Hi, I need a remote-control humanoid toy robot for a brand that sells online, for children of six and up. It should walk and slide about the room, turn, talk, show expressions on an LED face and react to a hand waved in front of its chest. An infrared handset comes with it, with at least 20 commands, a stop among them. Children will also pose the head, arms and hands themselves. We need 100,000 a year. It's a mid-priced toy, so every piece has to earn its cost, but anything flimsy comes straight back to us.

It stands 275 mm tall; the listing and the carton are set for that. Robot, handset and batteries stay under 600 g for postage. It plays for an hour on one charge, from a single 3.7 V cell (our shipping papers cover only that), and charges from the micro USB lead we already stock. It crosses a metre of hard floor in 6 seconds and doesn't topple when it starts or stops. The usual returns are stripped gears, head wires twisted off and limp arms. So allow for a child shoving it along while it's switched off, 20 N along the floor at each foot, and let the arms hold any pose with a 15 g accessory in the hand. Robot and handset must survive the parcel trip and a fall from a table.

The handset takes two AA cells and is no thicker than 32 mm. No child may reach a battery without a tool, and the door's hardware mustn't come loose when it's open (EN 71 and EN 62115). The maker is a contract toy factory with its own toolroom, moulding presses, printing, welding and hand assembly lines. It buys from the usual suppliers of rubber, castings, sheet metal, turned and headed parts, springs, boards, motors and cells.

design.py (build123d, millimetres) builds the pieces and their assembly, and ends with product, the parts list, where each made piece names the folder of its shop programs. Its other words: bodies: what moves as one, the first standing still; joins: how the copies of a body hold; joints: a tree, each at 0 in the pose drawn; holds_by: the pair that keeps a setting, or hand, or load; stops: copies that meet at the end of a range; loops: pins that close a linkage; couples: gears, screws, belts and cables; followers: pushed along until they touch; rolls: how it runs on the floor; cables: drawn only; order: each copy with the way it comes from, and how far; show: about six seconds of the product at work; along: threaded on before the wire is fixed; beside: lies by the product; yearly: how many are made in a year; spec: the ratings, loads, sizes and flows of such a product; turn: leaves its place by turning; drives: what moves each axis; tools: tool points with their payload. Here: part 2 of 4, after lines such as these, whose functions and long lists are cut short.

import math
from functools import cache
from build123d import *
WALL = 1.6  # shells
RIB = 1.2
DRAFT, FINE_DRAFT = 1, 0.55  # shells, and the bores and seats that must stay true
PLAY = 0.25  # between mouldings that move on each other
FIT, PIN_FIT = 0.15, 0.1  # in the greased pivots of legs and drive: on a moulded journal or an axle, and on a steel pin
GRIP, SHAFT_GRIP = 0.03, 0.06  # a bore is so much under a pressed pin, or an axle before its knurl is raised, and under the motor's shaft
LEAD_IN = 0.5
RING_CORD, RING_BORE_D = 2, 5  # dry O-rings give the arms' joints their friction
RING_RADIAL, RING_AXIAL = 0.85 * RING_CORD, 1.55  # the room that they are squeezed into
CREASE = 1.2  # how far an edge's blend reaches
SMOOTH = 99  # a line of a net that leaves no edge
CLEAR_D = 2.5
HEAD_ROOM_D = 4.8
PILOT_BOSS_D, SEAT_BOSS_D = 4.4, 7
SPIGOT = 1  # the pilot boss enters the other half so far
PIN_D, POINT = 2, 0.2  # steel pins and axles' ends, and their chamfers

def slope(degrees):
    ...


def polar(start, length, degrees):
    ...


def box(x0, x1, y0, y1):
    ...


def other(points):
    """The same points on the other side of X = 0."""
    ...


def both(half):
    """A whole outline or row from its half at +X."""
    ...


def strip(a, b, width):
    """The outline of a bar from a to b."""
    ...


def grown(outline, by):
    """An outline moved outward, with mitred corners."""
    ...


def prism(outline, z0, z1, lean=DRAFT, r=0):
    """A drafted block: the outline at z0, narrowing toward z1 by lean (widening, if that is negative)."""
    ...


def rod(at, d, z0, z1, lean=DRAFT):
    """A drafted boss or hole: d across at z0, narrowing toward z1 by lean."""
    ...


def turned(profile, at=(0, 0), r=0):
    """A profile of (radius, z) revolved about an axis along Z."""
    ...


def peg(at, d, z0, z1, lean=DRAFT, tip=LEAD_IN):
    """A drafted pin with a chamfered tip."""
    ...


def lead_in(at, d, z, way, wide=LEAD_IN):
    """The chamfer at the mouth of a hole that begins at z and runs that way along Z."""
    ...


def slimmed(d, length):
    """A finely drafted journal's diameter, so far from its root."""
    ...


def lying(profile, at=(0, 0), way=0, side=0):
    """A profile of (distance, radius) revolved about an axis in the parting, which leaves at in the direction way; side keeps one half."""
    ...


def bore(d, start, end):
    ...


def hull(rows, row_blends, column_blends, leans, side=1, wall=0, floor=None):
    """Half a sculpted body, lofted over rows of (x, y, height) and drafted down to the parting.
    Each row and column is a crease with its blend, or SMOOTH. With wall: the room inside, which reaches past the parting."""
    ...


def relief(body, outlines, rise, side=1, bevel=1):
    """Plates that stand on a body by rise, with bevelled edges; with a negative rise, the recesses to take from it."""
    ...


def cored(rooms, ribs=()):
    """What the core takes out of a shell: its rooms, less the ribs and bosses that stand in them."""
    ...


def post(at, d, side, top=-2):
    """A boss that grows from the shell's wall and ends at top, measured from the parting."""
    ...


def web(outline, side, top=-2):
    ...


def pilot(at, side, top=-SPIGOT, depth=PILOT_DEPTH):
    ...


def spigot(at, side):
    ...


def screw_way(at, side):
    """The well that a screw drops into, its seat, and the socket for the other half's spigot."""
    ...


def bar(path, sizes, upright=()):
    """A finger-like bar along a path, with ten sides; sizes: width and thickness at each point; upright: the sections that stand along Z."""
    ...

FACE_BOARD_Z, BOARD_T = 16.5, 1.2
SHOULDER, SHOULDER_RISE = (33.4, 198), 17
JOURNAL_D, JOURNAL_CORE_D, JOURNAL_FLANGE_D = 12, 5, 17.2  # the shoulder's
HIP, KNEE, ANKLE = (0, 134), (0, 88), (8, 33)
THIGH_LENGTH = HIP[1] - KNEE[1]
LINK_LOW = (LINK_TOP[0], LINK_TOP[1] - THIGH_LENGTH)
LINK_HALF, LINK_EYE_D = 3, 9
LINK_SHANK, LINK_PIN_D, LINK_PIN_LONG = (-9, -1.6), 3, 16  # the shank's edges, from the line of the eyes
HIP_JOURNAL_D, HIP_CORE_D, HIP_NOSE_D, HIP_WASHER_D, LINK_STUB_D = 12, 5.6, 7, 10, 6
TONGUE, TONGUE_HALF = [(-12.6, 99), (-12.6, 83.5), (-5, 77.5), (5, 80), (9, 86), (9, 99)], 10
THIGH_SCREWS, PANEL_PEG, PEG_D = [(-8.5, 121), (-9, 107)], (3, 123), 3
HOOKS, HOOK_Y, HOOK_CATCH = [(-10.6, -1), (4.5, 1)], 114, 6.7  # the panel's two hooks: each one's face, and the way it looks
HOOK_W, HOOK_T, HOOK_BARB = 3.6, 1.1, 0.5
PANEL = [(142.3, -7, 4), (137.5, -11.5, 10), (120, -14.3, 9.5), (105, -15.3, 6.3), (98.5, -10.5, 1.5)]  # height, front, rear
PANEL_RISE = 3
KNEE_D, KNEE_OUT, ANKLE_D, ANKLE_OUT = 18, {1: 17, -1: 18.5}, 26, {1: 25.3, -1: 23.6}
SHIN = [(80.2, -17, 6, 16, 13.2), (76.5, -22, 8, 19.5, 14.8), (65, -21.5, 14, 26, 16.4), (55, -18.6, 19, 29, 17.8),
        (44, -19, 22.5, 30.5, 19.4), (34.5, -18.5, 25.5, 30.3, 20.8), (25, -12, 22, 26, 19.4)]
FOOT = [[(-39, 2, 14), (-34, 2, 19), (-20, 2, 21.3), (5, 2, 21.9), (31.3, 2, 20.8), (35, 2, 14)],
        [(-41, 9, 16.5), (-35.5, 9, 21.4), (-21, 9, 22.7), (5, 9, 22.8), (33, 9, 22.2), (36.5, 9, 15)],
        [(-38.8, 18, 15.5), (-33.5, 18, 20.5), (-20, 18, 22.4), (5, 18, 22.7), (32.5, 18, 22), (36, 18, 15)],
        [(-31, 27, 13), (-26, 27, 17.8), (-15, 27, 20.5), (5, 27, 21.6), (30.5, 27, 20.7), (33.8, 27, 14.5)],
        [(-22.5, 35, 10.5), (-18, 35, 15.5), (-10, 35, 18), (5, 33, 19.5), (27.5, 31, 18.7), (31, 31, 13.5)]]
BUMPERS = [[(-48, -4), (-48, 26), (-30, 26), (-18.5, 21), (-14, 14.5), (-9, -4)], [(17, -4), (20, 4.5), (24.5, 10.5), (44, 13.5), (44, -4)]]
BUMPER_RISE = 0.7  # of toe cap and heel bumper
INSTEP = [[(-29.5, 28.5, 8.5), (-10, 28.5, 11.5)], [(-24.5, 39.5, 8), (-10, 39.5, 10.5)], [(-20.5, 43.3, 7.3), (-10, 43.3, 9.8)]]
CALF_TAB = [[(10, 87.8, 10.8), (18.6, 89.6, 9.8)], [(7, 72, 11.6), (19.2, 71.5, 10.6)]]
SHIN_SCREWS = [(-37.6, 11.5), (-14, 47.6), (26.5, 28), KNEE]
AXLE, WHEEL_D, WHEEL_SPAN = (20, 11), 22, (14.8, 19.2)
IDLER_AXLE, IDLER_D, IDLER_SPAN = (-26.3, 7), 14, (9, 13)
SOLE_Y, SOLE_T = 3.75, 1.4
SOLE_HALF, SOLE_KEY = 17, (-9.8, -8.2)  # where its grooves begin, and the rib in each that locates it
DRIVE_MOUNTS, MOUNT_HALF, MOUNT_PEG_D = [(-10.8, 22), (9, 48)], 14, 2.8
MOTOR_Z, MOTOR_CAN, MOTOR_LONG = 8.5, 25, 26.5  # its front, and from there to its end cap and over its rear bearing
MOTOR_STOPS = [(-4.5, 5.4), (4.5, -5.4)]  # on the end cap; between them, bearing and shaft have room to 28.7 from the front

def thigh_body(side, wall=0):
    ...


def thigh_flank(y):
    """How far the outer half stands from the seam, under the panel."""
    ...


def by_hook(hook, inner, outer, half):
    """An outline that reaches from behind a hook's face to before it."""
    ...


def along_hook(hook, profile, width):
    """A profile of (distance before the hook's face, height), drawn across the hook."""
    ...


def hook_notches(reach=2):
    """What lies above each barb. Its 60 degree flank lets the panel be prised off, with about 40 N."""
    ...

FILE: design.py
@cache
def panel_body():
    """Hides the hip's and the thigh's screws."""
    surface = lambda y: thigh_flank(y) + PANEL_RISE + 0.3
    rows = [[(front, y, surface(y) - 0.9), ((front + rear) / 2, y, surface(y) + 0.5), (rear, y, surface(y) - 0.9)]
            for y, front, rear in PANEL]
    body, room = (hull(rows, (CREASE, 2, SMOOTH, 4, CREASE), (CREASE, SMOOTH, CREASE), (4, 4, 5, 5), 1, wall) for wall in (0, 1.5))
    gills = [strip((-10, y), (0, y + 7), 1.9) for y in (103.5, 108, 112.5)] + [strip((-5, 135.5), (3, 135.5), 2)]
    tip, root = HOOK_CATCH - 2, surface(HOOK_Y) - 1.3
    arm = [(-HOOK_T + 0.1, tip), (-0.2, tip), (HOOK_BARB, HOOK_CATCH - 0.6), (HOOK_BARB + 0.1, root), (-HOOK_T - 0.1, root)]
    with BuildPart() as panel:
        add(body)
        add(relief(body, gills, -0.5, bevel=0.9), mode=Mode.SUBTRACT)
        add([thigh_body(1).moved(Pos(0, 0, 0.04)), room, prism(box(-30, 30, 80, 150), -1, 2, 0)], mode=Mode.SUBTRACT)
        add(rod(PANEL_PEG, PEG_D, surface(PANEL_PEG[1]) - 0.9, surface(PANEL_PEG[1]) - 6.6, FINE_DRAFT))
        add([along_hook(hook, arm, 2 * HOOK_W) & prism(by_hook(hook, 3, 3, HOOK_W / 2), root, tip - 1, FINE_DRAFT) for hook in HOOKS])
    return panel.part


@cache
def make_thigh_panel_left():
    with BuildPart() as panel:
        add(panel_body())
        add(hook_notches(), mode=Mode.SUBTRACT)
    return panel.part


@cache
def make_link():
    """Makes a parallelogram with the thigh, and is bowed to stay inside it. Origin at its upper eye."""
    r, (front, rear) = LINK_EYE_D / 2, LINK_SHANK
    half = [(r, r), (r, -2.6), (rear, -11.5)], [(front, -12.3), (-r, -2), (-r, r)]
    low = lambda points: [(x, -THIGH_LENGTH - y) for x, y in reversed(points)]
    outline = half[0] + low(half[0]) + low(half[1]) + half[1]
    groove = [(0.2, -5.4), (rear - 2.3, -11)], [(front + 2.3, -12.6), (-3, -4.8)]
    with BuildPart() as link:
        for side in (1, -1):
            add(prism(outline, 0, side * LINK_HALF, 2, r))
            add(prism(groove[0] + low(groove[0]) + low(groove[1]) + groove[1], side * (LINK_HALF + 0.1), side * 1.1, 3, 0.6),
                mode=Mode.SUBTRACT)
            for y, d in ((0, slimmed(LINK_STUB_D, LINK_HALF) + FIT), (-THIGH_LENGTH, LINK_PIN_D + PIN_FIT)):
                add([rod((0, y), d, 0, side * 5, -FINE_DRAFT), lead_in((0, y), d, side * LINK_HALF, -side, 0.4)], mode=Mode.SUBTRACT)
    return link.part


@cache
def calf(wall=0):
    rows = [[(front + (h - 5) * slope(6), y, h - 5), (front + 6.5, y, h - 0.7), ((front + crease) / 2 + 3, y, h + 0.5),
             (crease, y, h - 0.4), (rear - (h - 5.5) * slope(9), y, h - 5.5)] for y, front, crease, rear, h in SHIN]
    return hull(rows, (CREASE, CREASE, 3, SMOOTH, SMOOTH, CREASE, CREASE), (CREASE, CREASE, SMOOTH, CREASE, 3), (2, 2, 6, 9), 1, wall)


def foot(wall, side=1, floor=None):
    return hull(FOOT, (CREASE, 2, SMOOTH, SMOOTH, CREASE), (4, 2.5, SMOOTH, SMOOTH, 2, 4), (DRAFT, 4, 10, 6), side, wall, floor)


def bumpers(side):
    skin = foot(-BUMPER_RISE, side, 0) & prism(box(-50, 50, FOOT[0][0][1] + 0.2, 40), -side, side * 30)
    return [skin & prism(outline, -side, side * 30, 6, 3) for outline in BUMPERS]


@cache
def shin_body(side, wall=0):
    if side < 0:
        return shin_body(1, wall).mirror(Plane.XY)
    return calf(wall).fuse(foot(wall), hull(INSTEP, (CREASE, 2, CREASE), (CREASE, CREASE), (3, 3, 5, 3), 1, wall),
                           hull(CALF_TAB, (0.8, 0.8), (0.8, CREASE), (2, 2, 2, 4), 1, wall))


def cap(at, d, foot, top, dish, side, dome):
    """A round boss with a chamfered rim and a dish, which may have a low dome in it."""
    r = d / 2
    middle = [(dish - 1.8, top - 1.8), (dish - 2.8, top - 1), (0, top - 0.7)] if dome else [(0, top - 1.8)]
    return turned([(x, side * z) for x, z in [(0, foot), (r, foot), (r - 0.3, top - 2), (r - 1.9, top), (dish + 0.5, top),
                                              (dish - 0.9, top - 1.8), *middle]], at)


def shin_half(side):
    """Shin and foot in one. The drive hangs on two pegs in each half, and two posts in the ankle keep the motor in its cradle.
    The link's pin is pressed into the outer half."""
    cheek, knee_top, ankle_top = TONGUE_HALF + PLAY, KNEE_OUT[side], ANKLE_OUT[side]
    pin_seat, pin_floor = (LINK_PIN_D - GRIP, LINK_PIN_LONG / 2) if side > 0 else (LINK_PIN_D + PIN_FIT, LINK_PIN_LONG / 2 + 0.3)
    idler_face = IDLER_SPAN[1] + 0.4
    boss_d, sole_top = PILOT_BOSS_D if side > 0 else SEAT_BOSS_D, SOLE_Y + SOLE_T + 0.15
    rooms = [shin_body(side, WALL), rod(ANKLE, ANKLE_D - 5, side * 10, side * (ankle_top - 3.4))]
    ribs = [*(post(p, boss_d, side) for p in SHIN_SCREWS[:3]),
            *(web(strip(p, polar(p, 7, way), boss_d - 1.2), side) for p, way in zip(SHIN_SCREWS, (180, 180, 65))),
            *(post(p, 5.4, side, MOUNT_HALF + 0.1) for p in DRIVE_MOUNTS), post(LINK_LOW, 5.6, side),
            *(post((SHAFTS[4][0] + x, SHAFTS[4][1] + y), 2.6, side, MOTOR_CAN - MOTOR_Z + 0.1) for x, y in MOTOR_STOPS),
            web(box(IDLER_AXLE[0] - 2.3, IDLER_AXLE[0] + 2.3, 0, IDLER_AXLE[1] + 2.3), side, idler_face),
            web(box(-16, -2, sole_top, sole_top + RIB), side, SOLE_HALF), web(box(*SOLE_KEY, 0, sole_top + 0.5), side, SOLE_HALF),
            web(box(-46, -34.4, sole_top + 0.15, sole_top + 0.15 + RIB), side), web(box(-7.5, 7.5, 73, 84), side, cheek)]
    sole = [(-33, -2, 13.3), (-19.5, -2, SOLE_HALF), (10.5, -2, 19.7)]
    with BuildPart() as half:
        add([shin_body(side, 0), *bumpers(side), cap(ANKLE, ANKLE_D, 15, ankle_top, 7, side, side > 0)])
        add(cored(rooms, ribs), mode=Mode.SUBTRACT)
        add([prism([(-11.8, 72.5), (11.2, 72.5), (11.2, 81.5), (9.6, 83), (9.6, 95), (-11.8, 95)], -side, side * cheek),
             prism(box(5, 17.5, 78, 95), -side, side * (LINK_HALF + PLAY))], mode=Mode.SUBTRACT)
        add([cap(KNEE, KNEE_D, cheek, knee_top, 5.2, side, side > 0),
             prism([(-7.4, 78.5), (7.4, 78.5), (6.5, 87), (-6.5, 87)], side * cheek, side * 13.4, 8)])
        add(rod(KNEE, KNEE_D - 4, side * (cheek - 1), side * (knee_top - 3.4), 3), mode=Mode.SUBTRACT)
        add(rod(KNEE, boss_d + 0.05, 0, side * (knee_top - 3), -0.6))
        add([prism(box(x, end, y, 4.6), -side, side * wide, 0.6) for (x, y, wide), end in zip(sole, (-19, 11, 30.4))], mode=Mode.SUBTRACT)
        for at, d, mouth, floor in ((LINK_LOW, pin_seat, LINK_HALF + PLAY, pin_floor),
                                    (IDLER_AXLE, PIN_D + 0.2, idler_face, IDLER_AXLE_LENGTH / 2 + 0.3)):
            add([rod(at, d, 0, side * floor, 0), lead_in(at, d, side * mouth, side)], mode=Mode.SUBTRACT)
        add([peg(p, MOUNT_PEG_D, side * (MOUNT_HALF + 0.5), side * (MOUNT_HALF - 3), 2) for p in DRIVE_MOUNTS])
    return half.part


@cache
def make_shin_outer_left():
    gills = [strip((-2.7, 59.7), (5, 67.5), 1.9), strip((-1.7, 53), (8, 63), 1.9), strip((0.5, 48), (11.8, 59), 1.9)]
    with BuildPart() as half:
        add(shin_half(1))
        add(relief(calf(0), gills, -0.65, bevel=0.9), mode=Mode.SUBTRACT)
        add([spigot(p, 1) for p in SHIN_SCREWS])
        add([pilot(p, 1) for p in SHIN_SCREWS], mode=Mode.SUBTRACT)
    return half.part


@cache
def make_shin_inner_left():
    with BuildPart() as half:
        add(shin_half(-1))
        add([screw_way(p, -1) for p in SHIN_SCREWS], mode=Mode.SUBTRACT)
    return half.part


@cache
def make_sole_plate():
    """Its bevelled edges slide into the grooves of the foot; it leaves room for wheels and gear case.
    X to the rear, Y to the robot's right, Z up"""
    (front, rear), edge = SOLE_KEY, SOLE_HALF + 1.6
    notch = [(rear + 0.8, edge), (rear + 0.15, SOLE_HALF - 0.15), (front - 0.15, SOLE_HALF - 0.15), (front - 0.8, edge)]
    outline = [(-36, -8.4), (-18.8, -8.4), (-18.8, -edge), *((x, -y) for x, y in notch[::-1]), (1.5, -edge), (1.5, 1.7), (31.5, 1.7),
               (31.5, 14.3), (10, 14.3), (10, edge), *notch, (-18.8, edge), (-18.8, 8.4), (-36, 8.4)]
    with BuildPart() as plate:
        add([prism(outline, SOLE_T / 2, face, 30, 0.5) for face in (0, SOLE_T)])
        add([prism(box(x, x + 1.6, -7.5, 7.5), 0.2, -1.6, 3, 0.5) for x in (-15, -9, -3)])
    return plate.part


# ---------------------------------------------------------------- Foot drive, the same in both feet
MODULE, PINION_TEETH, GEAR_TEETH, AXLE_TEETH = 0.5, 10, 28, 26
SHIFT, BACKLASH = 0.3, 0.12
STAGE, LAST_STAGE = MODULE * (PINION_TEETH + GEAR_TEETH) / 2, MODULE * (PINION_TEETH + AXLE_TEETH) / 2
RATIO = (GEAR_TEETH / PINION_TEETH) ** 3 * AXLE_TEETH / PINION_TEETH  # 57
TRAIN_WAYS = (165, 160, 90, 52)  # from the axle to each shaft in turn
SHAFTS = [AXLE]  # axle, third, second and first gear, motor
for way, length in zip(TRAIN_WAYS, (LAST_STAGE, STAGE, STAGE, STAGE)):
    SHAFTS.append(polar(SHAFTS[-1], length, way))
FACE_W, GEAR_PITCH = 2.6, 3  # each gear lies one pitch further out than the last
GEAR_Z = [4.1 + k * GEAR_PITCH for k in range(4)]  # undersides of the four wheels
LAST_FACE_W = 6
AXLE_FLOAT = 0.3  # the axle's end play: its gear stays so much further from the third gear's wheel
AXLE_GEAR_Z = GEAR_Z[0] + FACE_W - LAST_FACE_W - AXLE_FLOAT
CASE_SPLIT, CASE_WALL, LID_EAR_T = MOTOR_Z + 1.2, 1.3, SPIGOT + WALL
GEAR_ROOM_D = 15.4
GATE_R, GATE_WELL_D, GATE_SUNK = 3.5, 2.2, 0.6  # pin gates lie in wells, so that their stubs clear lid and next wheel
GEAR_PINS = [(-2.6, 16), (1, 16), (8.6, 10)]  # lower end and length, third gear first; each is pressed into the lid, down to its floor
CASE_SCREWS = [(-8.8, 11.5), (21.3, 37)]
CASE_PLATE = [(-12.3, 8), (7, 5.4), (15, 2.3), (25, 2.3), (30, 9), (28.5, 17), (22, 24), (22, 32.5), (25, 38.5), (12, 51.5), (6, 51.5),
              (-14.5, 24)]
MOTOR_D, MOTOR_FLATS, MOTOR_BOSS_D = 20.1, 15.1, 6.1  # can motor 130
AXLE_LENGTH, IDLER_AXLE_LENGTH = 38, 35
AXLE_D, AXLE_SEAT_D, COLLAR_D, COLLAR_T = 2.5, 3, 4.2, 0.8  # the drive axle's journals, its gear's seat, and the collar that stops the gear
TYRE_T, TYRE_STRETCH = 2.2, 1
MOTOR_SHAFT_OUT, PINION_TIP_D, PINION_HUB_D = 9, 6, 3.8  # the pinion passes the hole for the motor's boss


def teeth(count, shift, z0, z1):
    """Involute teeth, the first one along +X."""
    pitch = MODULE * count / 2
    base, tip, root = pitch * math.cos(math.radians(20)), pitch + MODULE * (1 + shift), pitch - MODULE * (1.25 - shift)
    involute = lambda r: math.tan(math.acos(min(base / r, 1))) - math.acos(min(base / r, 1))
    half = lambda r: math.degrees((math.pi * MODULE / 2 + 2 * shift * MODULE * slope(20) - BACKLASH / 2) / (2 * pitch)
                                  + involute(pitch) - involute(r))
    start, edges = max(base, root + 0.1), []
    for k in range(count):
        at = lambda r, way, tooth=k: polar((0, 0), r, 360 * tooth / count + way * half(r))
        for way in (-1, 1):
            edges += [Edge.make_line(at(root, way), at(start, way)),
                      Edge.make_three_point_arc(at(start, way), at((start + tip) / 2, way), at(tip, way))]
        edges += [Edge.make_three_point_arc(at(tip, -1), at(tip, 0), at(tip, 1)),
                  Edge.make_three_point_arc(at(root, 1), polar((0, 0), root, 360 * (k + 0.5) / count), at(root, -1, k + 1))]
    return Solid.extrude(Face(Wire.combine(edges)[0]).moved(Pos(0, 0, z0)), (0, 0, z1 - z0))


@cache
def make_pinion():
    """Pressed on until its hub is flush with the shaft's end. Its teeth are pointed, to slide into mesh."""
    tip, hub, wide, long = PINION_TIP_D / 2, PINION_HUB_D / 2, FACE_W + 0.2, MOTOR_Z + MOTOR_SHAFT_OUT - GEAR_Z[3]
    with BuildPart() as pinion:
        add(teeth(PINION_TEETH, SHIFT, 0, wide) & turned([(0, 0), (tip, 0), (tip, wide - LEAD_IN), (tip - 0.7, wide), (0, wide)]))
        add(rod((0, 0), 2 * hub, wide, long))
        Hole((PIN_D - SHAFT_GRIP) / 2)
        add(lead_in((0, 0), PIN_D - SHAFT_GRIP, 0, 1, 0.3), mode=Mode.SUBTRACT)
    return pinion.part


def gate_well(face):
    return rod((-GATE_R, 0), GATE_WELL_D, face, face - GATE_SUNK, 20)


def compound_gear(pinion_w):
    wheel_top, pinion_end = FACE_W, FACE_W - GEAR_PITCH - pinion_w - 0.2
    with BuildPart() as gear:
        add([teeth(GEAR_TEETH, -SHIFT, 0, wheel_top), teeth(PINION_TEETH, SHIFT, pinion_end, 0)])
        add([rod((0, 0), PIN_D + PIN_FIT, (wheel_top + pinion_end) / 2, end, -FINE_DRAFT) for end in (wheel_top, pinion_end)]
            + [lead_in((0, 0), PIN_D + PIN_FIT, wheel_top, -1, 0.3), gate_well(wheel_top)], mode=Mode.SUBTRACT)
    return gear.part


@cache
def make_compound_gear():
    return compound_gear(FACE_W)


@cache
def make_third_gear():
    return compound_gear(LAST_FACE_W + AXLE_FLOAT)


@cache
def make_axle_gear():
    """Cored between hub and rim; the axle's collar lies sunk in it."""
    hole = AXLE_SEAT_D - GRIP
    with BuildPart() as gear:
        add(teeth(AXLE_TEETH, -SHIFT, 0, LAST_FACE_W))
        add(cored([rod((0, 0), 8.8, -1, LAST_FACE_W - WALL)], [rod((0, 0), 5.6, COLLAR_T, LAST_FACE_W, -1)]), mode=Mode.SUBTRACT)
        Hole(hole / 2)
        add([lead_in((0, 0), hole, COLLAR_T, 1, 0.3), gate_well(LAST_FACE_W)], mode=Mode.SUBTRACT)
    return gear.part


def can(at, play, z0, z1, lean):
    """The motor's section, with its flats above and below."""
    x, y = at
    return rod(at, MOTOR_D + 2 * play, z0, z1, lean) & prism(box(x - 15, x + 15, y - MOTOR_FLATS / 2 - play, y + MOTOR_FLATS / 2 + play),
                                                             z0, z1, lean)


@cache
def make_gear_case():
    """Goes over the gears, which stand on their pins in the lid; a spigot at each screw locates it."""
    axle, third, second, first, motor = SHAFTS
    floor, bearing = AXLE_GEAR_Z - 0.35, -11.5
    wells = [(axle, GEAR_ROOM_D - 1), (third, GEAR_ROOM_D), (second, 7.2)]
    seats = zip(SHAFTS[1:4], GEAR_PINS, (floor, GEAR_Z[1] - 0.4, CASE_SPLIT))
    with BuildPart() as case:
        add(prism(CASE_PLATE, CASE_SPLIT, MOTOR_Z, 3, 3))
        add([rod(p, d + 2 * CASE_WALL - 0.2, MOTOR_Z + 0.1, floor - CASE_WALL, FINE_DRAFT) for p, d in wells])
        add(can(motor, 0.1 + CASE_WALL, MOTOR_Z + 0.1, -4, FINE_DRAFT) - can(motor, 0.05, MOTOR_Z, -5, -FINE_DRAFT))
        add([rod(axle, 6.4, floor, AXLE_FLOAT - WHEEL_SPAN[0]), rod(third, 4.6, floor, GEAR_PINS[0][0] - 1.3),
             *(rod(p, PILOT_BOSS_D + 0.2, MOTOR_Z + 0.1, 3) for p in CASE_SCREWS)])
        add([spigot(p, -1).moved(Pos(0, 0, CASE_SPLIT)) for p in CASE_SCREWS])
        add([rod(p, 5.6, CASE_SPLIT - 0.6, end, FINE_DRAFT) for p in DRIVE_MOUNTS for end in (MOUNT_HALF, -MOUNT_HALF)])
        add([rod(p, d, CASE_SPLIT + 0.1, floor, FINE_DRAFT) for p, d in wells], mode=Mode.SUBTRACT)
        add(rod(second, 4.2, floor - 0.5, GEAR_Z[1] - 0.4))
        for at, (low, _), mouth in seats:
            add([rod(at, PIN_D + PIN_FIT, low - 0.2, 12, 0), lead_in(at, PIN_D + PIN_FIT, mouth, -1, 0.3)], mode=Mode.SUBTRACT)
        add([rod(motor, MOTOR_BOSS_D + 0.1, 5, 12, 0), lead_in(motor, MOTOR_BOSS_D + 0.1, MOTOR_Z, 1, 0.3),
             *(pilot(p, -1, -CASE_SPLIT - SPIGOT) for p in CASE_SCREWS)], mode=Mode.SUBTRACT)
        add(turned([(0, 5), (1.9, 5), (1.7, bearing + 0.6), ((AXLE_D + FIT) / 2, bearing), ((AXLE_D + FIT) / 2, -20), (0, -20)], axle),
            mode=Mode.SUBTRACT)
        add([rod(p, MOUNT_PEG_D + 0.2, end, 0, FINE_DRAFT) for p in DRIVE_MOUNTS for end in (MOUNT_HALF + 0.1, -MOUNT_HALF - 0.1)],
            mode=Mode.SUBTRACT)
    return case.part


@cache
def make_gear_lid():
    axle, third, second, first, motor = SHAFTS
    under, low, high = GEAR_Z[1] + FACE_W + 0.2, GEAR_Z[2] + FACE_W + 0.3, GEAR_Z[3] + FACE_W + 0.3
    round_shafts = lambda r: grown([(axle[0], axle[1] + 0.4), third, second, first, motor], r)
    inside, outside, tops = GEAR_ROOM_D / 2, GEAR_ROOM_D / 2 + CASE_WALL, [end + length for end, length in GEAR_PINS]
    holes = [*((p, PIN_D - GRIP, mouth, top) for p, mouth, top in zip(SHAFTS[1:4], (under, low, high), tops)),
             (axle, AXLE_D + FIT, under + 0.3, 20)]
    with BuildPart() as lid:
        add(prism(round_shafts(outside), CASE_SPLIT, low + CASE_WALL, r=outside - 1))
        add([rod(first, 2 * outside - 0.4, low, high + CASE_WALL), rod(motor, 10.4, low, high + CASE_WALL),
             rod(second, 4.6, low, tops[1] + 0.9), rod(first, 4.6, high, tops[2] + 0.9)])
        add([prism(strip(polar(p, -3.2, way), polar(p, 5.5, way), 6.6), CASE_SPLIT, CASE_SPLIT + LID_EAR_T, 3, 2.9)
             for p, way in zip(CASE_SCREWS, (28, 200))])
        add([prism(round_shafts(inside), CASE_SPLIT - 0.1, low, r=inside - 1), rod(first, GEAR_ROOM_D - 0.2, low - 0.5, high, FINE_DRAFT),
             rod(motor, 7.6, low - 0.5, high + 0.1)], mode=Mode.SUBTRACT)
        add([rod(polar(third, -0.4, TRAIN_WAYS[1]), 4.6, low + 0.2, under, FINE_DRAFT), rod(axle, 5.2, low + 0.2, under + 0.3)])
        for at, d, mouth, top in holes:
            add([rod(at, d, CASE_SPLIT, top, 0), lead_in(at, d, mouth, 1, 0.3)], mode=Mode.SUBTRACT)
        add([rod(motor, PINION_HUB_D + 0.6, 5, 20, 0), *(rod(p, CLEAR_D, 5, 20, 0) for p in CASE_SCREWS),
             *(rod(p, PILOT_BOSS_D - 0.04, CASE_SPLIT - 0.5, CASE_SPLIT + SPIGOT + 0.05, 3) for p in CASE_SCREWS)], mode=Mode.SUBTRACT)
    return lid.part


@cache
def make_wheel():
    """Z = 0 is its inner face; a lip keeps the tyre from the gear case. Its blind hub bottoms on the axle's end."""
    r, wide, hole = WHEEL_D / 2 - TYRE_T, WHEEL_SPAN[1] - WHEEL_SPAN[0], (PIN_D - GRIP) / 2
    floor = AXLE_LENGTH / 2 - WHEEL_SPAN[0]
    with BuildPart() as wheel:
        add(turned([(hole + 0.3, 0), (r + 1, 0), (r + 1, 0.9), (r, 0.9), (r - 0.04, wide), (r - 1.3, wide), (r - 1.4, 1.4), (2.5, 1.4),
                    (2.4, floor + 1), (0, floor + 1), (0, floor), (hole, floor), (hole, 0.3)]))
    return wheel.part


@cache
def make_tyre():
    wide = WHEEL_SPAN[1] - WHEEL_SPAN[0] - 0.9
    with BuildPart() as tyre:
        with BuildSketch():
            Circle(WHEEL_D / 2)
            Circle(WHEEL_D / 2 - TYRE_T - TYRE_STRETCH / 2, mode=Mode.SUBTRACT)
        extrude(amount=wide)
        chamfer(tyre.edges().filter_by(GeomType.CIRCLE).group_by(SortBy.RADIUS)[-1].sort_by(Axis.Z)[-1], 0.5)
    return tyre.part


@cache
def make_idler():
    r, wide, hole = IDLER_D / 2, IDLER_SPAN[1] - IDLER_SPAN[0], (PIN_D - GRIP) / 2
    with BuildPart() as idler:
        add(turned([(hole + POINT, 0), (r - 0.5, 0), (r, 0.5), (r - 0.04, wide - 0.5), (r - 0.5, wide), (r - 1.5, wide), (r - 1.6, 1.4),
                    (2.4, 1.4), (2.3, wide), (hole, wide), (hole, 0.4)]))
    return idler.part


def steel_pin(length, d=PIN_D):
    with BuildPart() as pin:
        Cylinder(d / 2, length, align=(Align.CENTER, Align.CENTER, Align.MIN))
        chamfer(pin.edges().filter_by(GeomType.CIRCLE), d / 10)
    return pin.part


def axle_profile(length, middle):
    """Radius and height along an axle with two pointed ends; Z = 0 is its middle."""
    end = [(PIN_D / 2, length / 2 - POINT), (PIN_D / 2 - POINT, length / 2), (0, length / 2)]
    return [(r, -z) for r, z in reversed(end)] + middle + end


def drive_axle_profile():
    """Stepped, so that the gear passes the wheel's knurl and the journal untouched."""
    end, journal, seat, collar, step = PIN_D / 2, AXLE_D / 2, AXLE_SEAT_D / 2, COLLAR_D / 2, WHEEL_SPAN[0] - 0.3
    stop, top = AXLE_GEAR_Z + COLLAR_T, AXLE_GEAR_Z + LAST_FACE_W - 0.3
    return axle_profile(AXLE_LENGTH, [(end, -step - 0.5), (journal, -step), (journal, AXLE_GEAR_Z), (collar, AXLE_GEAR_Z), (collar, stop),
                                      (seat, stop), (seat, top), (journal, top + 0.5), (journal, step), (end, step + 0.5)])


def idler_axle_profile():
    """Each idler is pressed up to a shoulder."""
    end, body, shoulder = PIN_D / 2, AXLE_SEAT_D / 2, IDLER_SPAN[0]
    return axle_profile(IDLER_AXLE_LENGTH, [(end, -shoulder), (body, -shoulder), (body, shoulder), (end, shoulder)])


def make_drive_axle():
    with BuildPart() as axle:
        add(turned(drive_axle_profile()))
    return axle.part


def make_idler_axle():
    with BuildPart() as axle:
        add(turned(idler_axle_profile()))
    return axle.part


@cache
def make_motor():
    """Its front lies on Z = 0."""
    with BuildPart() as motor:
        add(can((0, 0), 0, 0, -20, 0))
        fillet(motor.faces().sort_by(Axis.Z)[-1].edges(), 0.9)
        add([can((0, 0), -0.5, -20, -MOTOR_CAN, 0), rod((0, 0), MOTOR_BOSS_D, 0, 1.6, 0),
             rod((0, 0), MOTOR_BOSS_D, -MOTOR_CAN, -MOTOR_LONG, 0)])
        with Locations((-6.6, 0, -26.5), (6.6, 0, -26.5)):
            Box(0.4, 2, 3)  # terminals
        add(rod((0, 0), PIN_D + 0.04, 2, -2.6, 0), mode=Mode.SUBTRACT)
    return motor.part


@cache
def make_motor_shaft():
    with BuildPart() as shaft:
        add(rod((0, 0), PIN_D, -2.5, MOTOR_SHAFT_OUT, 0))
        chamfer(shaft.edges().group_by(Axis.Z)[-1], 0.2)
    return shaft.part


# ---------------------------------------------------------------- Arms
PAD = [(0.4, 16.8), (15, 16), (25, 10), (29.3, 0)]  # the dome: along the shoulder's axis, radius
PAD_UNDER = [(-2, -18.6), (6, -12), (13, -8.3), (22, -5.8), (36, -1.5), (36, -24), (-2, -24)]
SPREAD_AT, SPREAD = (14, -2), (8, 105)  # the pad's screw; from hanging straight down

BALL_D, BALL_HALF, ARM_D = 20, 6.6, 13  # the upper arm's round head and its shank
PAD_HUB = BALL_HALF + RING_AXIAL  # the friction ring's seat
PAD_SEAT, RING_ROOM_D = PAD_HUB + SPIGOT + WALL, RING_BORE_D + 2 * RING_CORD + 0.8
UPPER_ARM, FOREARM, HAND = 34, 38, 23  # from axis to axis
BLOCK_TOP = 17.6  # over the elbow
ELBOW = (0, 76)
ELBOW_D, ELBOW_HALF, ELBOW_CAP_D, ELBOW_OUT = 20, 9.3, 15.5, 13.4
# Rows: height at the front and at the rear, front, rear, half width; from the elbow
ELBOW_BLOCK = [(BLOCK_TOP - 0.2, BLOCK_TOP - 0.2, -9.3, 9.3, 9.6), (14.3, 14.3, -11.6, 11.6, 11.9), (9, 2.4, -11.6, 12, 12.2)]
FOREARM_OUTER = [(-9.6, 2.8, -11.4, 13, 11.4), (-13, -5, -13.5, 15, 13.4), (-25, -23, -13, 14, 13.4), (-37.5, -37.5, -10.5, 10.5, 10.6)]
FOREARM_INNER = [(-9.6, 2.8, -11.4, 13, 11.4), (-13, -5, -13.5, 15, 13), (-24, -21, -13, 14.1, 12.6), (-29, -28, -12.2, 12.9, 9.8),
                 (-37.5, -37.5, -10.5, 10.5, 9.2)]
FOREARM_SCREW = (0, -27)
WRIST_D, WRIST_FLANGE_D, WRIST_RING = 7, 11, 5.3  # the last: from the forearm's end to the friction ring
HAND_BACK = [(-2, 8.5, 6), (-7, 11.6, 8.8), (-14, 11.9, 9.2), (-21.8, 11.7, 6.3)]  # from the wrist, half width, height
HAND_PALM = [(-2.3, 8.1, 6), (-7.1, 11.2, 8), (-14, 11.3, 6), (-21.5, 11.2, 5)]
HAND_SCREW, COVER_T = (0, -11.5), 1.3
KNUCKLE_D, KNUCKLE_HALF, CURL = 8, 9, (20, 60)
KNUCKLE_PIN_D, KNUCKLE_PIN_LONG, KNUCKLE_BORE_D = 2.2, 24, 2.05  # ISO 8751 spring pin 2 x 24, as it is when free, and its hole
KNUCKLE_LEDGE = [(5.2, 12), (5, -2.1), (4, -2.1), (-0.8, -5.8), (-9, -5.8), (-9, 12)]
THUMB = [(-7, -6.3, 0), (-13.4, -6.3, 0), (-15.2, -8.8, 0), (-15.2, -11.2, -2.3), (-15.2, -13.8, -10.5), (-15.2, -19.8, -14)]
FINGER_PITCH, FINGER_T, FINGER_BEND, FINGER_LENGTHS = 5.5, 6.6, 64, (10.5, 11.5)


def pad_dome(wall, side):
    (u0, r0), (u1, r1), (u2, r2), (u3, _) = PAD
    points = [(u0 - 1, r0 - wall), (u1, r1 - wall), (u2 - 0.7 * wall, r2 - 0.7 * wall), (u3 - wall, 0)]
    edges = [Edge.make_spline(points, tangents=[(1, 0.02), (0, -1)]), Edge.make_line(points[-1], (u0 - 1, 0)),
             Edge.make_line((u0 - 1, 0), points[0])]
    return lying(Face(Wire(edges)), side=0 if wall else side) & prism(box(u0 + wall, 40, -30, 30), -side, side * 20)


def pad_half(side, ribs):
    """A dome with half of the shoulder's journal. The ends of the slot stop the upper arm."""
    journal, flange = JOURNAL_D / 2, JOURNAL_FLANGE_D / 2
    ways = [angle - SHOULDER_RISE - 90 for angle in SPREAD]
    fan = [polar(SPREAD_AT, 7, ways[0]), polar(SPREAD_AT, 30, ways[0]), polar(SPREAD_AT, 40, sum(ways) / 2), polar(SPREAD_AT, 30, ways[1]),
           polar(SPREAD_AT, 7, ways[1])]
    depth = side * (BALL_HALF + PLAY)
    with BuildPart() as half:
        add(pad_dome(0, side) - prism(PAD_UNDER, -side, side * 20, -3, 8))
        add(lying([(-7.6, 0), (-7.4, flange), (-4.7, flange), (-4.5, journal), (1.5, journal), (1.5, 0)], side=side))
        add(cored([pad_dome(WALL, side)], [prism(grown(PAD_UNDER, WALL), -side * 2, side * 20, -3, 8)]), mode=Mode.SUBTRACT)
        add([lying(bore(JOURNAL_CORE_D, -9, 4)), prism(fan, -side, depth), rod(SPREAD_AT, BALL_D + 0.9, -side, depth)], mode=Mode.SUBTRACT)
        add([lying(bore(ARM_D + 0.1, 6, 25), SPREAD_AT, way) for way in ways], mode=Mode.SUBTRACT)
        add(ribs[0].fuse(*ribs[1:]) & pad_dome(WALL / 2, side))
    return half.part


@cache
def make_pad_front_left():
    with BuildPart() as half:
        add(pad_half(1, [post(SPREAD_AT, 5.1, 1, 0),
                         *(web(strip(SPREAD_AT, polar(SPREAD_AT, 5, way), RIB), 1, BALL_HALF) for way in (30, 150, 270))]))
        add(rod(SPREAD_AT, 5.1, 0, -PAD_HUB - SPIGOT, FINE_DRAFT))
        add(pilot(SPREAD_AT, 1, -PAD_HUB - SPIGOT), mode=Mode.SUBTRACT)
    return half.part


@cache
def make_pad_back_left():
    """Its screw seats it on the front half's boss; a ring on its hub then presses the upper arm's head against the front half's ribs."""
    with BuildPart() as half:
        add(pad_half(-1, [post(SPREAD_AT, RING_ROOM_D - 0.4, -1, PAD_HUB),
                          web(strip(SPREAD_AT, polar(SPREAD_AT, 4.4, 285), 5), -1, PAD_HUB)]))
        add([rod(SPREAD_AT, RING_ROOM_D, -PAD_HUB, 0, -1), rod(SPREAD_AT, 5.1, -PAD_HUB - SPIGOT, 0, -1)], mode=Mode.SUBTRACT)
        add([rod(SPREAD_AT, CLEAR_D, 0, -20, 0), rod(SPREAD_AT, HEAD_ROOM_D, -PAD_SEAT, -20, -1)], mode=Mode.SUBTRACT)
    return half.part


@cache
def make_upper_arm_half():
    """Two alike make an upper arm; its square collar keys it in the elbow block. Origin on the pad's screw."""
    r, shank, top = BALL_D / 2, ARM_D / 2, UPPER_ARM - BLOCK_TOP
    with BuildPart() as half:
        add(turned([(0, 0), (r, 0), (r - 0.2, BALL_HALF - 1.6), (r - 1.7, BALL_HALF), (0, BALL_HALF)]))
        add(lying([(3, 0), (3, shank), (top - 0.2, shank), (top - 0.1, shank - 1.5), (top + 3, shank - 1.5), (top + 3, 0)], way=-90,
                  side=1))
        add(prism(box(-6.6, 6.6, -top - 3.7, -top - 2), 0, 6.6, r=0.4))
        add(cored([rod((0, 0), BALL_D - 3.4, -1, BALL_HALF - WALL),
                   lying([(6, 0), (6, 3.5), (top - 5, 3.5), (top - 2, 1.5), (25, 1.5), (25, 0)], way=-90)], [post((0, 0), 8.2, 1)]),
            mode=Mode.SUBTRACT)
        add(rod((0, 0), 5.4, -1, 10, -0.6), mode=Mode.SUBTRACT)
    return half.part


@cache
def limb(rows, creases, side, wall=0):
    """A body with chamfered corners and a crowned side."""
    net = [[(x, y0 + (y1 - y0) * (x - front) / (rear - front), z)
            for x, z in ((front + (h - 4) * slope(4), h - 4), (front + 4.3, h - 0.3), ((front + rear) / 2, h + 0.4), (rear - 4.3, h - 0.3),
                         (rear - (h - 4) * slope(4), h - 4))]
           for y0, y1, front, rear, h in rows]
    return hull(net, creases, (CREASE, CREASE, SMOOTH, CREASE, CREASE), (1.2, 1.2, 4, 4), side, wall)


def elbow_half(side):
    """Its screw seats boss on boss; a ring then presses the forearm's barrel against the inner cheek."""
    body, room = (limb(tuple(ELBOW_BLOCK), (0.8, CREASE, 0.8), side, wall) for wall in (0, WALL))
    keys = [web(box(x, x + 5, 10.8, 17), side) for x in (6.85, -11.85)]
    with BuildPart() as half:
        add(body)
        add(cored([room], keys), mode=Mode.SUBTRACT)
        add([rod((0, 0), ELBOW_D + 0.9, -side, side * ELBOW_HALF), lying(bore(ARM_D - 2.9, 13, 22), way=90)], mode=Mode.SUBTRACT)
        add([cap((0, 0), ELBOW_CAP_D, ELBOW_OUT - 2.2, ELBOW_OUT, 4.9, side, False),
             rod((0, 0), ELBOW_CAP_D, side * ELBOW_HALF, side * (ELBOW_OUT - 2.2), 0)])
        add(rod((0, 0), (PILOT_BOSS_D if side > 0 else SEAT_BOSS_D) + 0.05, 0, side * (ELBOW_HALF + 0.5), -0.6))
    return half.part


@cache
def make_elbow_outer_left():
    with BuildPart() as half:
        add([elbow_half(1), spigot((0, 0), 1)])
        add(pilot((0, 0), 1), mode=Mode.SUBTRACT)
    return half.part


@cache
def make_elbow_inner_left():
    with BuildPart() as half:
        add(elbow_half(-1))
        add(screw_way((0, 0), -1), mode=Mode.SUBTRACT)
    return half.part


def forearm_body(side, wall=0):
    if side > 0:
        return limb(tuple(FOREARM_OUTER), (CREASE, CREASE, SMOOTH, 0.8), 1, wall)
    return limb(tuple(FOREARM_INNER), (CREASE, CREASE, 2, 2, 0.8), -1, wall)


def forearm_half(side):
    """The outer half seats the elbow's friction ring; a rib in each half squeezes the wrist's."""
    boss_d, scoop = PILOT_BOSS_D if side > 0 else SEAT_BOSS_D, ELBOW_CAP_D + 0.8
    barrel, hub_d = (ELBOW_HALF - PLAY, RING_ROOM_D + 2.6) if side > 0 else (ELBOW_HALF, boss_d + 3.2)
    clear = lambda grow, floor: [rod((0, 0), scoop + 2 * grow, side * floor, side * 16, -30),
                                 prism(grown([(-20, -7.5), (0, 0), (20, 0.5), (20, 15), (-20, 15)], grow), side * (floor - 0.05), side * 16,
                                       -5)]
    rooms = [forearm_body(side, WALL), rod((0, 0), ELBOW_D - 2 * WALL, -side, side * (barrel - WALL))]
    ring = FOREARM - WRIST_RING
    ribs = [post(FOREARM_SCREW, boss_d, side), post((0, 0), hub_d, side, 5.5), web(box(-14, 14, -ring - 0.8, -ring + 0.8), side),
            *clear(WALL, barrel - WALL - 0.2)]
    with BuildPart() as half:
        add([forearm_body(side).cut(*clear(0, barrel - 0.2)), rod((0, 0), ELBOW_D, 0, side * barrel)])
        add(cored(rooms, ribs), mode=Mode.SUBTRACT)
        add([rod((0, 0), boss_d + 0.5, side * 5, side * 12, -0.6), lying(bore(WRIST_D + PLAY, FOREARM - 3, FOREARM + 2), way=-90),
             lying(bore(RING_BORE_D + 2 * RING_RADIAL, ring - 1.1, ring + 1.1), way=-90)], mode=Mode.SUBTRACT)
        if side > 0:
            add(rod((0, 0), RING_ROOM_D, ELBOW_HALF - RING_AXIAL, 12, -1), mode=Mode.SUBTRACT)
    return half.part


@cache
def make_forearm_outer_left():
    gills = [strip((2.5, y), (7, y + 2.5), 1.1) for y in (-27, -30, -33)]
    with BuildPart() as half:
        add([forearm_half(1), spigot(FOREARM_SCREW, 1)])
        add([pilot(FOREARM_SCREW, 1), *relief(forearm_body(1), gills, -0.4, bevel=0.25)], mode=Mode.SUBTRACT)
    return half.part


@cache
def make_forearm_inner_left():
    with BuildPart() as half:
        add(forearm_half(-1))
        add(screw_way(FOREARM_SCREW, -1), mode=Mode.SUBTRACT)
    return half.part


@cache
def hand_body(side, wall=0, floor=None):
    rows = [both([(0, y, high + 0.3), (half - 3, y, high), (half - 0.1, y, high * 0.62)])
            for y, half, high in (HAND_BACK if side > 0 else HAND_PALM)]
    return hull(rows, (CREASE, 3, SMOOTH, CREASE), (CREASE, 1.5, SMOOTH, 1.5, CREASE), (2, 2, 2, 2), side, wall, floor)


@cache
def palm_body():
    """Origin at the forearm's end; Z is the back of the hand. The ledge between the knuckle's lugs stops the fingers both ways."""
    spigot_r, bead = RING_BORE_D / 2, WRIST_RING + RING_CORD / 2 + 0.2
    pocket = prism(both([(6.3, -3.8), (9.1, -8), (9.1, -16.4)]), 11, -12, r=1.5) & hand_body(-1, WALL, -12)
    notch = prism([(y - HAND, z) for y, z in KNUCKLE_LEDGE], -12, 12,
                  0).moved(Location(Plane.YZ)) & prism(box(-KNUCKLE_HALF, KNUCKLE_HALF, -40, -10), -6, 13, -0.6)
    with BuildPart() as palm:
        add([hand_body(1), hand_body(-1), bar(THUMB, [(5.6, 4.4)] * 5 + [(4.8, 3.6)])])
        add(lying([(-2.5, 0), (-2.5, WRIST_D / 2), (2.4, WRIST_D / 2), (2.5, WRIST_FLANGE_D / 2), (3.9, WRIST_FLANGE_D / 2), (4, spigot_r),
                   (bead - 0.1, spigot_r), (bead, spigot_r + 0.6), (bead + 0.6, spigot_r + 0.6), (bead + 0.7, 0)], way=90))
        add(lying([(-12.7, 0), (-12.6, KNUCKLE_D / 2 - 0.8), (-12.2, KNUCKLE_D / 2), (12.2, KNUCKLE_D / 2), (12.6, KNUCKLE_D / 2 - 0.8),
                   (12.7, 0)], (0, -HAND)))
        add(notch, mode=Mode.SUBTRACT)
        add([cored([pocket], [rod(HAND_SCREW, SEAT_BOSS_D, 1, -12, -1)]), prism(box(-1.1, 1.1, -1, 2.6), 7, -1.8, r=0.6)],
            mode=Mode.SUBTRACT)
        add([rod(HAND_SCREW, CLEAR_D, 5, -12, 0), rod(HAND_SCREW, HEAD_ROOM_D, -1.2, -12, -1)], mode=Mode.SUBTRACT)
    return palm.part


@cache
def make_palm_left():
    with BuildPart() as palm:
        add(palm_body())
        add(lying(bore(KNUCKLE_BORE_D, -14, 14), (0, -HAND)), mode=Mode.SUBTRACT)
    return palm.part


@cache
def make_hand_cover_left():
    tongue = both([(16, 3), (16, -13.5), (9.5, -14.5), (8, -18.6)])
    with BuildPart() as cover:
        add(hand_body(1, -COVER_T - 0.2, -5) & prism(tongue, -6, 14, 1, 2))
        add(cored([hand_body(1, -0.2, -6)]), mode=Mode.SUBTRACT)
        add(rod(HAND_SCREW, PILOT_BOSS_D, 1, 10.2, -1))
        add([prism(box(-4.2, 4.2, -4, 3), -6, 4, 3), prism(box(-20, -5, -20, -2.6), -6, 3, 3), prism(box(5, 20, -20, -11.5), -6, 2.6, 3)],
            mode=Mode.SUBTRACT)
        add([pilot(HAND_SCREW, 1, 1, 7), *(rod((x, -11), 2, 13, 10.3, 12) for x in (-3.4, 0, 3.4))], mode=Mode.SUBTRACT)
    return cover.part


@cache
def finger_block():
    """Four bent fingers in one, cored from inside. Origin on the knuckle's pin; drawn as a roof, so that both joints of each finger draw along Z."""
    rise, (near, far) = FINGER_BEND / 2, FINGER_LENGTHS
    along = lambda length: polar((0, 0), -length, -rise)
    middle, wide = along(near), FINGER_PITCH + 0.8
    tip = polar(middle, -far, rise)
    roof = prism([(5, -20), *((y, z + 1.9) for y, z in (along(2), middle, tip)), (-40, -20)], -20, 20, 0).moved(Location(Plane.YZ))
    with BuildPart() as fingers:
        add(bar([(0, *along(length)) for length in (-3.3, 4.6, 6.8, 9.2)], [(2 * KNUCKLE_HALF - 0.1, FINGER_T)] * 2
                + [(4 * FINGER_PITCH + 1.3, FINGER_T), (4 * FINGER_PITCH - 1, 2)], (1, 2, 3)))
        for k in (-1.5, -0.5, 0.5, 1.5):
            x = k * FINGER_PITCH
            path = [(x, *p) for p in (along(6.85), middle, polar(middle, 2 - far, rise), tip)]
            add(bar(path, [(wide, FINGER_T - 0.4), (wide, FINGER_T - 0.2), (wide, FINGER_T - 1), (FINGER_PITCH - 0.6, FINGER_T - 3)], (0,)))
            add(prism(box(x - 1.4, x + 1.4, tip[0] + 4.5, along(6.5 if abs(k) > 1 else 5)[0]), -6, 10, r=0.8) & roof, mode=Mode.SUBTRACT)
    return fingers.part


@cache
def make_fingers():
    with BuildPart() as fingers:
        add(finger_block())
        add(lying(bore(KNUCKLE_BORE_D, -14, 14)), mode=Mode.SUBTRACT)
    return fingers.part


# ---------------------------------------------------------------- Handset; X to the right, Y toward the emitter, the seam on Z = 0
HANDSET_GRIP = [[(23.5, 36, 10.6), (30.5, 40.3, 11.5), (41, 42, 11.5), (49.5, 38.5, 11), (55.5, 33.5, 9)],
                [(19, 31, 14), (23, 33.6, 17), (39, 37.3, 17.5), (50, 32.5, 16.5), (55.5, 27.5, 12)],
                [(17.8, 16, 14), (21, 16, 18), (37, 16, 19), (51.5, 16, 17.5), (55.3, 15, 12)],
                [(17.5, -3, 14), (21.5, -3, 18), (38, -3, 19), (54, -2, 16), (60, -1, 9)],
                [(16.5, -20, 12), (22, -19, 16.8), (42, -21, 17), (62, -19, 12.5), (69, -18, 6.5)],
                [(18.5, -25.5, 8.5), (24.5, -25.5, 12.5), (45, -33, 13), (65, -32, 10), (71.5, -30, 5.5)],
                [(22, -29, 6), (27.5, -31.7, 6.5), (44, -39, 6), (62, -44, 5), (71.5, -35, 4)]]
HANDSET_BRIDGE = [[(0, 38.5, 11), (15, 37.5, 11), (31, 32.5, 10.3)], [(0, 35, 15.6), (15, 34.3, 15.6), (31, 29, 15.2)],
                  [(0, -15, 16), (15, -15.5, 16), (31, -17, 15.4)], [(0, -19.5, 11), (15, -20.5, 11), (31, -23, 10.3)]]
HANDSET_DEEP = 7.6  # from the seam to the floor
HANDSET_SCREWS = both([(43, 2), (57, -31)])
CLUSTER, CLUSTER_RADII, KEY_GAP = (36.5, 19.5), (5, 6.8, 14.6), 1.9
MIDDLE_KEYS = [[(1.3, 22.5), (15, 22.5), (16.3, 29.5), (14, 32), (1.3, 32)], [(1.3, 12), (13, 12), (14, 20.3), (1.3, 20.3)],
               [(1.3, 1.3), (11, 1.3), (12.7, 3.3), (12.9, 9.8), (1.3, 9.8)],
               [(1.3, -11), (14, -11.5), (13.6, -6.5), (10.5, -3.7), (1.3, -3.7)]]
GRIP_KEYS = [[(22.3, -8.5), (31.3, -9.3), (28, 0.8), (22.6, -1)], [(23, -18.5), (37.5, -21), (32.8, -11.5), (22.4, -10.7)]]
KEY_TOPS = (17.6, 20)
KEY_WEB, KEY_UNDER, KEY_TRAVEL, KEY_SKIRT = 1.05, 0.55, 0.35, 0.65  # about 3 N a key
PILL_D, PILL_T = 4, 0.5  # the carbon contact under each key
KEY_BOARD_Z = 11.9
KEY_BOARD = both([(12, 33.6), (22, 31.6), (27, 32.4), (33, 35.6), (41, 35.6), (48.3, 31.2), (52.2, 23.3), (52.3, 14), (48, -4), (39, -22.5),
                  (23.5, -20), (17, -13.2)])
KEY_BOARD_SCREWS = both([(36.5, -3)])
KEY_PROPS, KEY_PROP_ROWS = both([(15, 30.5), (36.5, 29), (46.5, 17), (32.5, -18)]), (-10.5, 0, 11)  # posts and ribs under the board
MAT_RIBS = [box(17.8, 18.8, -11, 24), box(17.8, 39, 2.3, 3.3)]  # they hold the keypad down, with one on the middle line
HANDSET_LAMP_AT, EMITTER_Y, EMITTER_Z, EMITTER_LEADS, EMITTER_LAP = (-19.7, 28.4), 36.3, 5.5, 4.5, 2
AA_D, AA_LONG = 14.5, 50.5  # IEC R6
AA_ROWS, AA_Z = (-8.2, 6.8), 1.3
BAY = box(-27.8, 27.8, -15.9, 14.5)
CELL_STOPS, CELL_STOP_Y, CELL_STOP_RAMP = (24.5, -25.6), 3.8, 30  # before a cell's shoulder and its flat end, and off its axis
DOOR_HALF, DOOR_T, DOOR_SCREW = 37, 1.5, (33, -0.7)
DOOR = box(-DOOR_HALF, DOOR_HALF, -17.2, 15.8)
DOOR_CUP, DOOR_CUP_D = 3.5 - HANDSET_DEEP, 7.6  # its screw lies sunk
DOOR_TONGUE, DOOR_CATCH = (DOOR_SCREW[1] - 6, DOOR_SCREW[1] + 6), 2.9 - HANDSET_DEEP  # at its other end, over the shell's rim
DOOR_SCREW_D, INSERT_D, INSERT_LONG, KEEPER_D, KEEPER_T = 2.5, 3.5, 4, 4.8, 0.5  # M2.5, its brass insert and its retaining washer
INSERT_Z = DOOR_CUP + KEEPER_T + 0.2
CONTACT_X, CONTACT_T, CONTACT_W, CONTACT_FOOT = 27, 0.2, 6, 4.6
CONTACT_DROP, CONTACT_LEGS, CONTACT_BENDS, CONTACT_R = 3.2, (7, 4), (24, -50), 1  # free, it presses on cells of 49.2 to 50.5


@cache
def handset_bodies(side, wall=0):
    shaped = lambda rows: [[(x, y, z if side > 0 else 3.2 + z / 5) for x, y, z in row] for row in rows]  # the bottom is a shallow tray
    leans = (4 if side > 0 else 8,) * 4
    grips = [hull([way(row) for row in shaped(HANDSET_GRIP)], (CREASE, 2, SMOOTH, SMOOTH, SMOOTH, SMOOTH, 1.5), (2, 3, 4, 3, 2), leans,
                  side, wall) for way in (list, other)]
    return (*grips, hull([both(row) for row in shaped(HANDSET_BRIDGE)], (2, 2, 3, 2), (1, SMOOTH, SMOOTH, SMOOTH, 1), leans, side, wall))


def sector(way, grow):
    """One of the four keys round a cluster's middle."""
    _, inner, outer = CLUSTER_RADII
    arcs = []
    for r in (inner - grow, outer + grow):
        half = 45 - math.degrees(math.asin((KEY_GAP / 2 - grow) / r))
        arcs.append([polar(CLUSTER, r, way + k * half) for k in (-1, 0, 1)])
    return Wire([Edge.make_three_point_arc(*arcs[0]), Edge.make_line(arcs[0][2], arcs[1][2]), Edge.make_three_point_arc(*arcs[1][::-1]),
                 Edge.make_line(arcs[1][0], arcs[0][0])])


def key_places():
    """Where the contact of each of the 22 keys lies."""
    middles = [tuple(round(sum(p[k] for p in key) / len(key), 1) for k in (0, 1)) for key in MIDDLE_KEYS + GRIP_KEYS]
    return both([CLUSTER, *(polar(CLUSTER, 10.5, way) for way in (0, 90, 180, 270)), *middles])


def keys(grow, z0, tops):
    """The 22 keys from z0 up; tops: in the middle and on the grips."""
    middle, grip = tops
    right = [prism(grown(key, grow), z0, middle, r=1)
             for key in MIDDLE_KEYS] + [prism(grown(key, grow), z0, grip, r=1) for key in GRIP_KEYS]
    right.append(rod(CLUSTER, 2 * (CLUSTER_RADII[0] + grow), z0, grip))
    right += [Solid.make_loft([sector(way, grow).moved(Pos(0, 0, z0)),
                               sector(way, grow - (grip - z0) * slope(DRAFT)).moved(Pos(0, 0, grip))], ruled=True)
              for way in (0, 90, 180, 270)]
    return right + [key.mirror(Plane.YZ) for key in right]


def emitter_seat():
    profile = [(-6, 0), (-6, 2), (-0.1, 2), (-0.1, 3), (1.1, 3), (1.1, 2.55), (10, 2.55), (10, 0)]
    return lying(profile, (0, EMITTER_Y), 90).moved(Pos(0, 0, EMITTER_Z))


def emitter_tongue(play):
    """It rises from the bottom shell and closes the notch under the emitter."""
    return prism(box(-3.8 - play, 3.8 + play, EMITTER_Y - 1.1 - 9 * play, 42), -1, EMITTER_Z)


@cache
def make_handset_top():
    bodies, ridge = handset_bodies(1), [(31.5, 0), (36, -11), (44, -22), (57, -36), (57.6, -35.4), (44.7, -21.5), (36.8, -10.6),
                                        (32.3, 0.3)]
    ribs = [*(post(p, PILOT_BOSS_D, 1) for p in HANDSET_SCREWS), *(post(p, PILOT_BOSS_D + 0.4, 1, KEY_BOARD_Z) for p in KEY_BOARD_SCREWS),
            web(box(-4.3, 4.3, EMITTER_Y - 1.3, 42), 1, EMITTER_Z),
            *(web(rib, 1, KEY_BOARD_Z + KEY_WEB) for rib in (box(-0.5, 0.5, -11, 32), *MAT_RIBS, *map(other, MAT_RIBS)))]
    with BuildPart() as shell:
        add(list(bodies))
        add(relief(bodies[0], [ridge], -0.4, bevel=0.15) + relief(bodies[1], [other(ridge)], -0.4, bevel=0.15), mode=Mode.SUBTRACT)
        add(cored(handset_bodies(1, WALL), ribs), mode=Mode.SUBTRACT)
        add([spigot(p, 1) for p in HANDSET_SCREWS])
        add([*keys(PLAY + 0.1, 11, (22, 22)), emitter_seat(), emitter_tongue(0.15), rod(HANDSET_LAMP_AT, 3.2, 12, 22, 0)],
            mode=Mode.SUBTRACT)
        add([pilot(p, 1) for p in HANDSET_SCREWS] + [pilot(p, 1, KEY_BOARD_Z, 5.4) for p in KEY_BOARD_SCREWS], mode=Mode.SUBTRACT)
    return shell.part


def cell_stops(hand, y, roof):
    """A rib on each side of each contact stops a jolted cell before the contact is overbent.
    From the cell's axis toward the door the ribs slope back, so that it swings in and out"""
    room = box(*sorted(hand * x for x in CELL_STOPS), y - AA_D / 2, y + AA_D / 2)
    ribs = [prism(box(-CONTACT_X - 2, CONTACT_X + 2, at, at + RIB), roof + 0.1, -HANDSET_DEEP, FINE_DRAFT)
            for at in (y + CELL_STOP_Y, y - CELL_STOP_Y - RIB)]
    return [stop for rib in ribs
            for stop in rib.cut(prism(room, roof + 0.2, -20, -FINE_DRAFT), prism(room, AA_Z, -20, -CELL_STOP_RAMP)).solids()]


@cache
def make_handset_bottom():
    """The bay takes two AA cells; its contacts hang from the board through four windows. A window's edge takes each one's spring force,
    and a rib presses its foot on the pad. Posts, and ribs on the bay's roof, back the board under the keys"""
    roof, seat, board = AA_Z + AA_D / 2 + 0.1, DOOR_T - HANDSET_DEEP, KEY_BOARD_Z - BOARD_T
    ribs = [*(post(p, SEAT_BOSS_D, -1) for p in HANDSET_SCREWS), web(box(-4, 4, EMITTER_Y - 1.3, 42), -1),
            *(web(outline, -1, 0.1 - DOOR_CATCH) for outline in (grown(DOOR, 1.2), box(-DOOR_HALF - 3, -DOOR_HALF + 1, *DOOR_TONGUE)))]
    heels = [box(CONTACT_X + 1.05, CONTACT_X + 1.95, y - CONTACT_W / 2, y + CONTACT_W / 2) for y in AA_ROWS]
    windows = [box(CONTACT_X - 3.1, CONTACT_X + CONTACT_T / 2, y - 3.4, y + 3.4) for y in AA_ROWS]
    stops = [stop for hand, y in zip(HANDS, AA_ROWS) for stop in cell_stops(hand, y, roof)]
    with BuildPart() as shell:
        add([*handset_bodies(-1), prism(grown(DOOR, 1.6), -HANDSET_DEEP, -2, -4, 4)])
        add(cored([*handset_bodies(-1, WALL), prism(grown(DOOR, -0.2), seat + WALL, 1, -2, 3)], ribs), mode=Mode.SUBTRACT)
        add([prism(grown(BAY, 1.2), roof + 1.2, seat, -0.8, 1.5), emitter_tongue(0) & handset_bodies(1)[2]])
        add([rod(DOOR_SCREW, DOOR_CUP_D + 2.4, seat, DOOR_CUP + 1.4),
             prism(strip(polar(DOOR_SCREW, INSERT_D, 0), (BAY[1][0] - 2, DOOR_SCREW[1]), 2 * INSERT_D), DOOR_CUP, INSERT_Z + INSERT_LONG + 2.4,
                   r=3.2)])
        add([rod(p, 3, board, seat + 0.4, -FINE_DRAFT) for p in KEY_PROPS])
        add([prism(box(-22, 22, y - 0.6, y + 0.6), roof + 1, board) for y in KEY_PROP_ROWS]
            + [prism(outline, board - CONTACT_T, roof + 1, -1) for heel in heels for outline in (heel, other(heel))])
        add([prism(grown(DOOR, 0.2), seat, -20, -2, 3), cored([prism(BAY, roof, -20, -0.6, 0.6)], stops), emitter_seat()], mode=Mode.SUBTRACT)
        add([prism(outline, roof - 0.1, roof + 3, -5) for window in windows for outline in (window, other(window))], mode=Mode.SUBTRACT)
        add(prism(box(-DOOR_HALF - 0.15, 6.4 - DOOR_HALF, DOOR_TONGUE[0] - 0.3, DOOR_TONGUE[1] + 0.3), seat - 1, 0, 0), mode=Mode.SUBTRACT)
        add([*(screw_way(p, -1) for p in HANDSET_SCREWS), rod(DOOR_SCREW, DOOR_CUP_D + 0.3, DOOR_CUP, -20, -1),
             rod(DOOR_SCREW, KEEPER_D + 0.5, INSERT_Z, -20, -1), rod(DOOR_SCREW, INSERT_D, -20, INSERT_Z + INSERT_LONG + 1.2, 0)],
            mode=Mode.SUBTRACT)
    return shell.part


@cache
def make_battery_door():
    """Hooks in at one end; a retaining washer keeps the screw in its cup."""
    inside = DOOR_T - HANDSET_DEEP
    with BuildPart() as door:
        add(prism(DOOR, inside, -HANDSET_DEEP, 3, 3))
        add([prism(box(-DOOR_HALF, 1.7 - DOOR_HALF, *DOOR_TONGUE), inside, DOOR_CATCH, 0),
             prism(box(-2.2 - DOOR_HALF, 1.7 - DOOR_HALF, *DOOR_TONGUE), DOOR_CATCH, DOOR_CATCH + RIB, 10)])
        add(rod(DOOR_SCREW, DOOR_CUP_D, inside - 0.2, DOOR_CUP, 2))
        add([rod(DOOR_SCREW, DOOR_SCREW_D + 0.3, 0, -20, 0), rod(DOOR_SCREW, 5.3, DOOR_CUP - RIB, -20, -1)], mode=Mode.SUBTRACT)
    return door.part


def pills():
    return [rod(at, PILL_D, KEY_TRAVEL, KEY_TRAVEL + PILL_T, 0) for at in key_places()]


@cache
def keypad_body():
    """Each key floats over its contact on a thin skirt. Z = 0 is the board."""
    tops = [top - KEY_BOARD_Z for top in KEY_TOPS]
    with BuildPart() as keypad:
        add(prism(KEY_BOARD, 0, KEY_WEB, 3, 2))
        add(keys(0, KEY_WEB - 0.1, tops))
        add(keys(KEY_SKIRT, -0.1, (KEY_UNDER, KEY_UNDER)), mode=Mode.SUBTRACT)
        add([rod(p, PILOT_BOSS_D + 0.8, -1, 3, 0) for p in (*KEY_BOARD_SCREWS, *HANDSET_SCREWS[1:3])]
            + [rod(HANDSET_LAMP_AT, 4.1, -1, 3, 0)], mode=Mode.SUBTRACT)
    return keypad.part


@cache
def make_keypad():
    """Each key is moulded on a carbon pill."""
    with BuildPart() as keypad:
        add(keypad_body())
        add(pills(), mode=Mode.SUBTRACT)
    return keypad.part
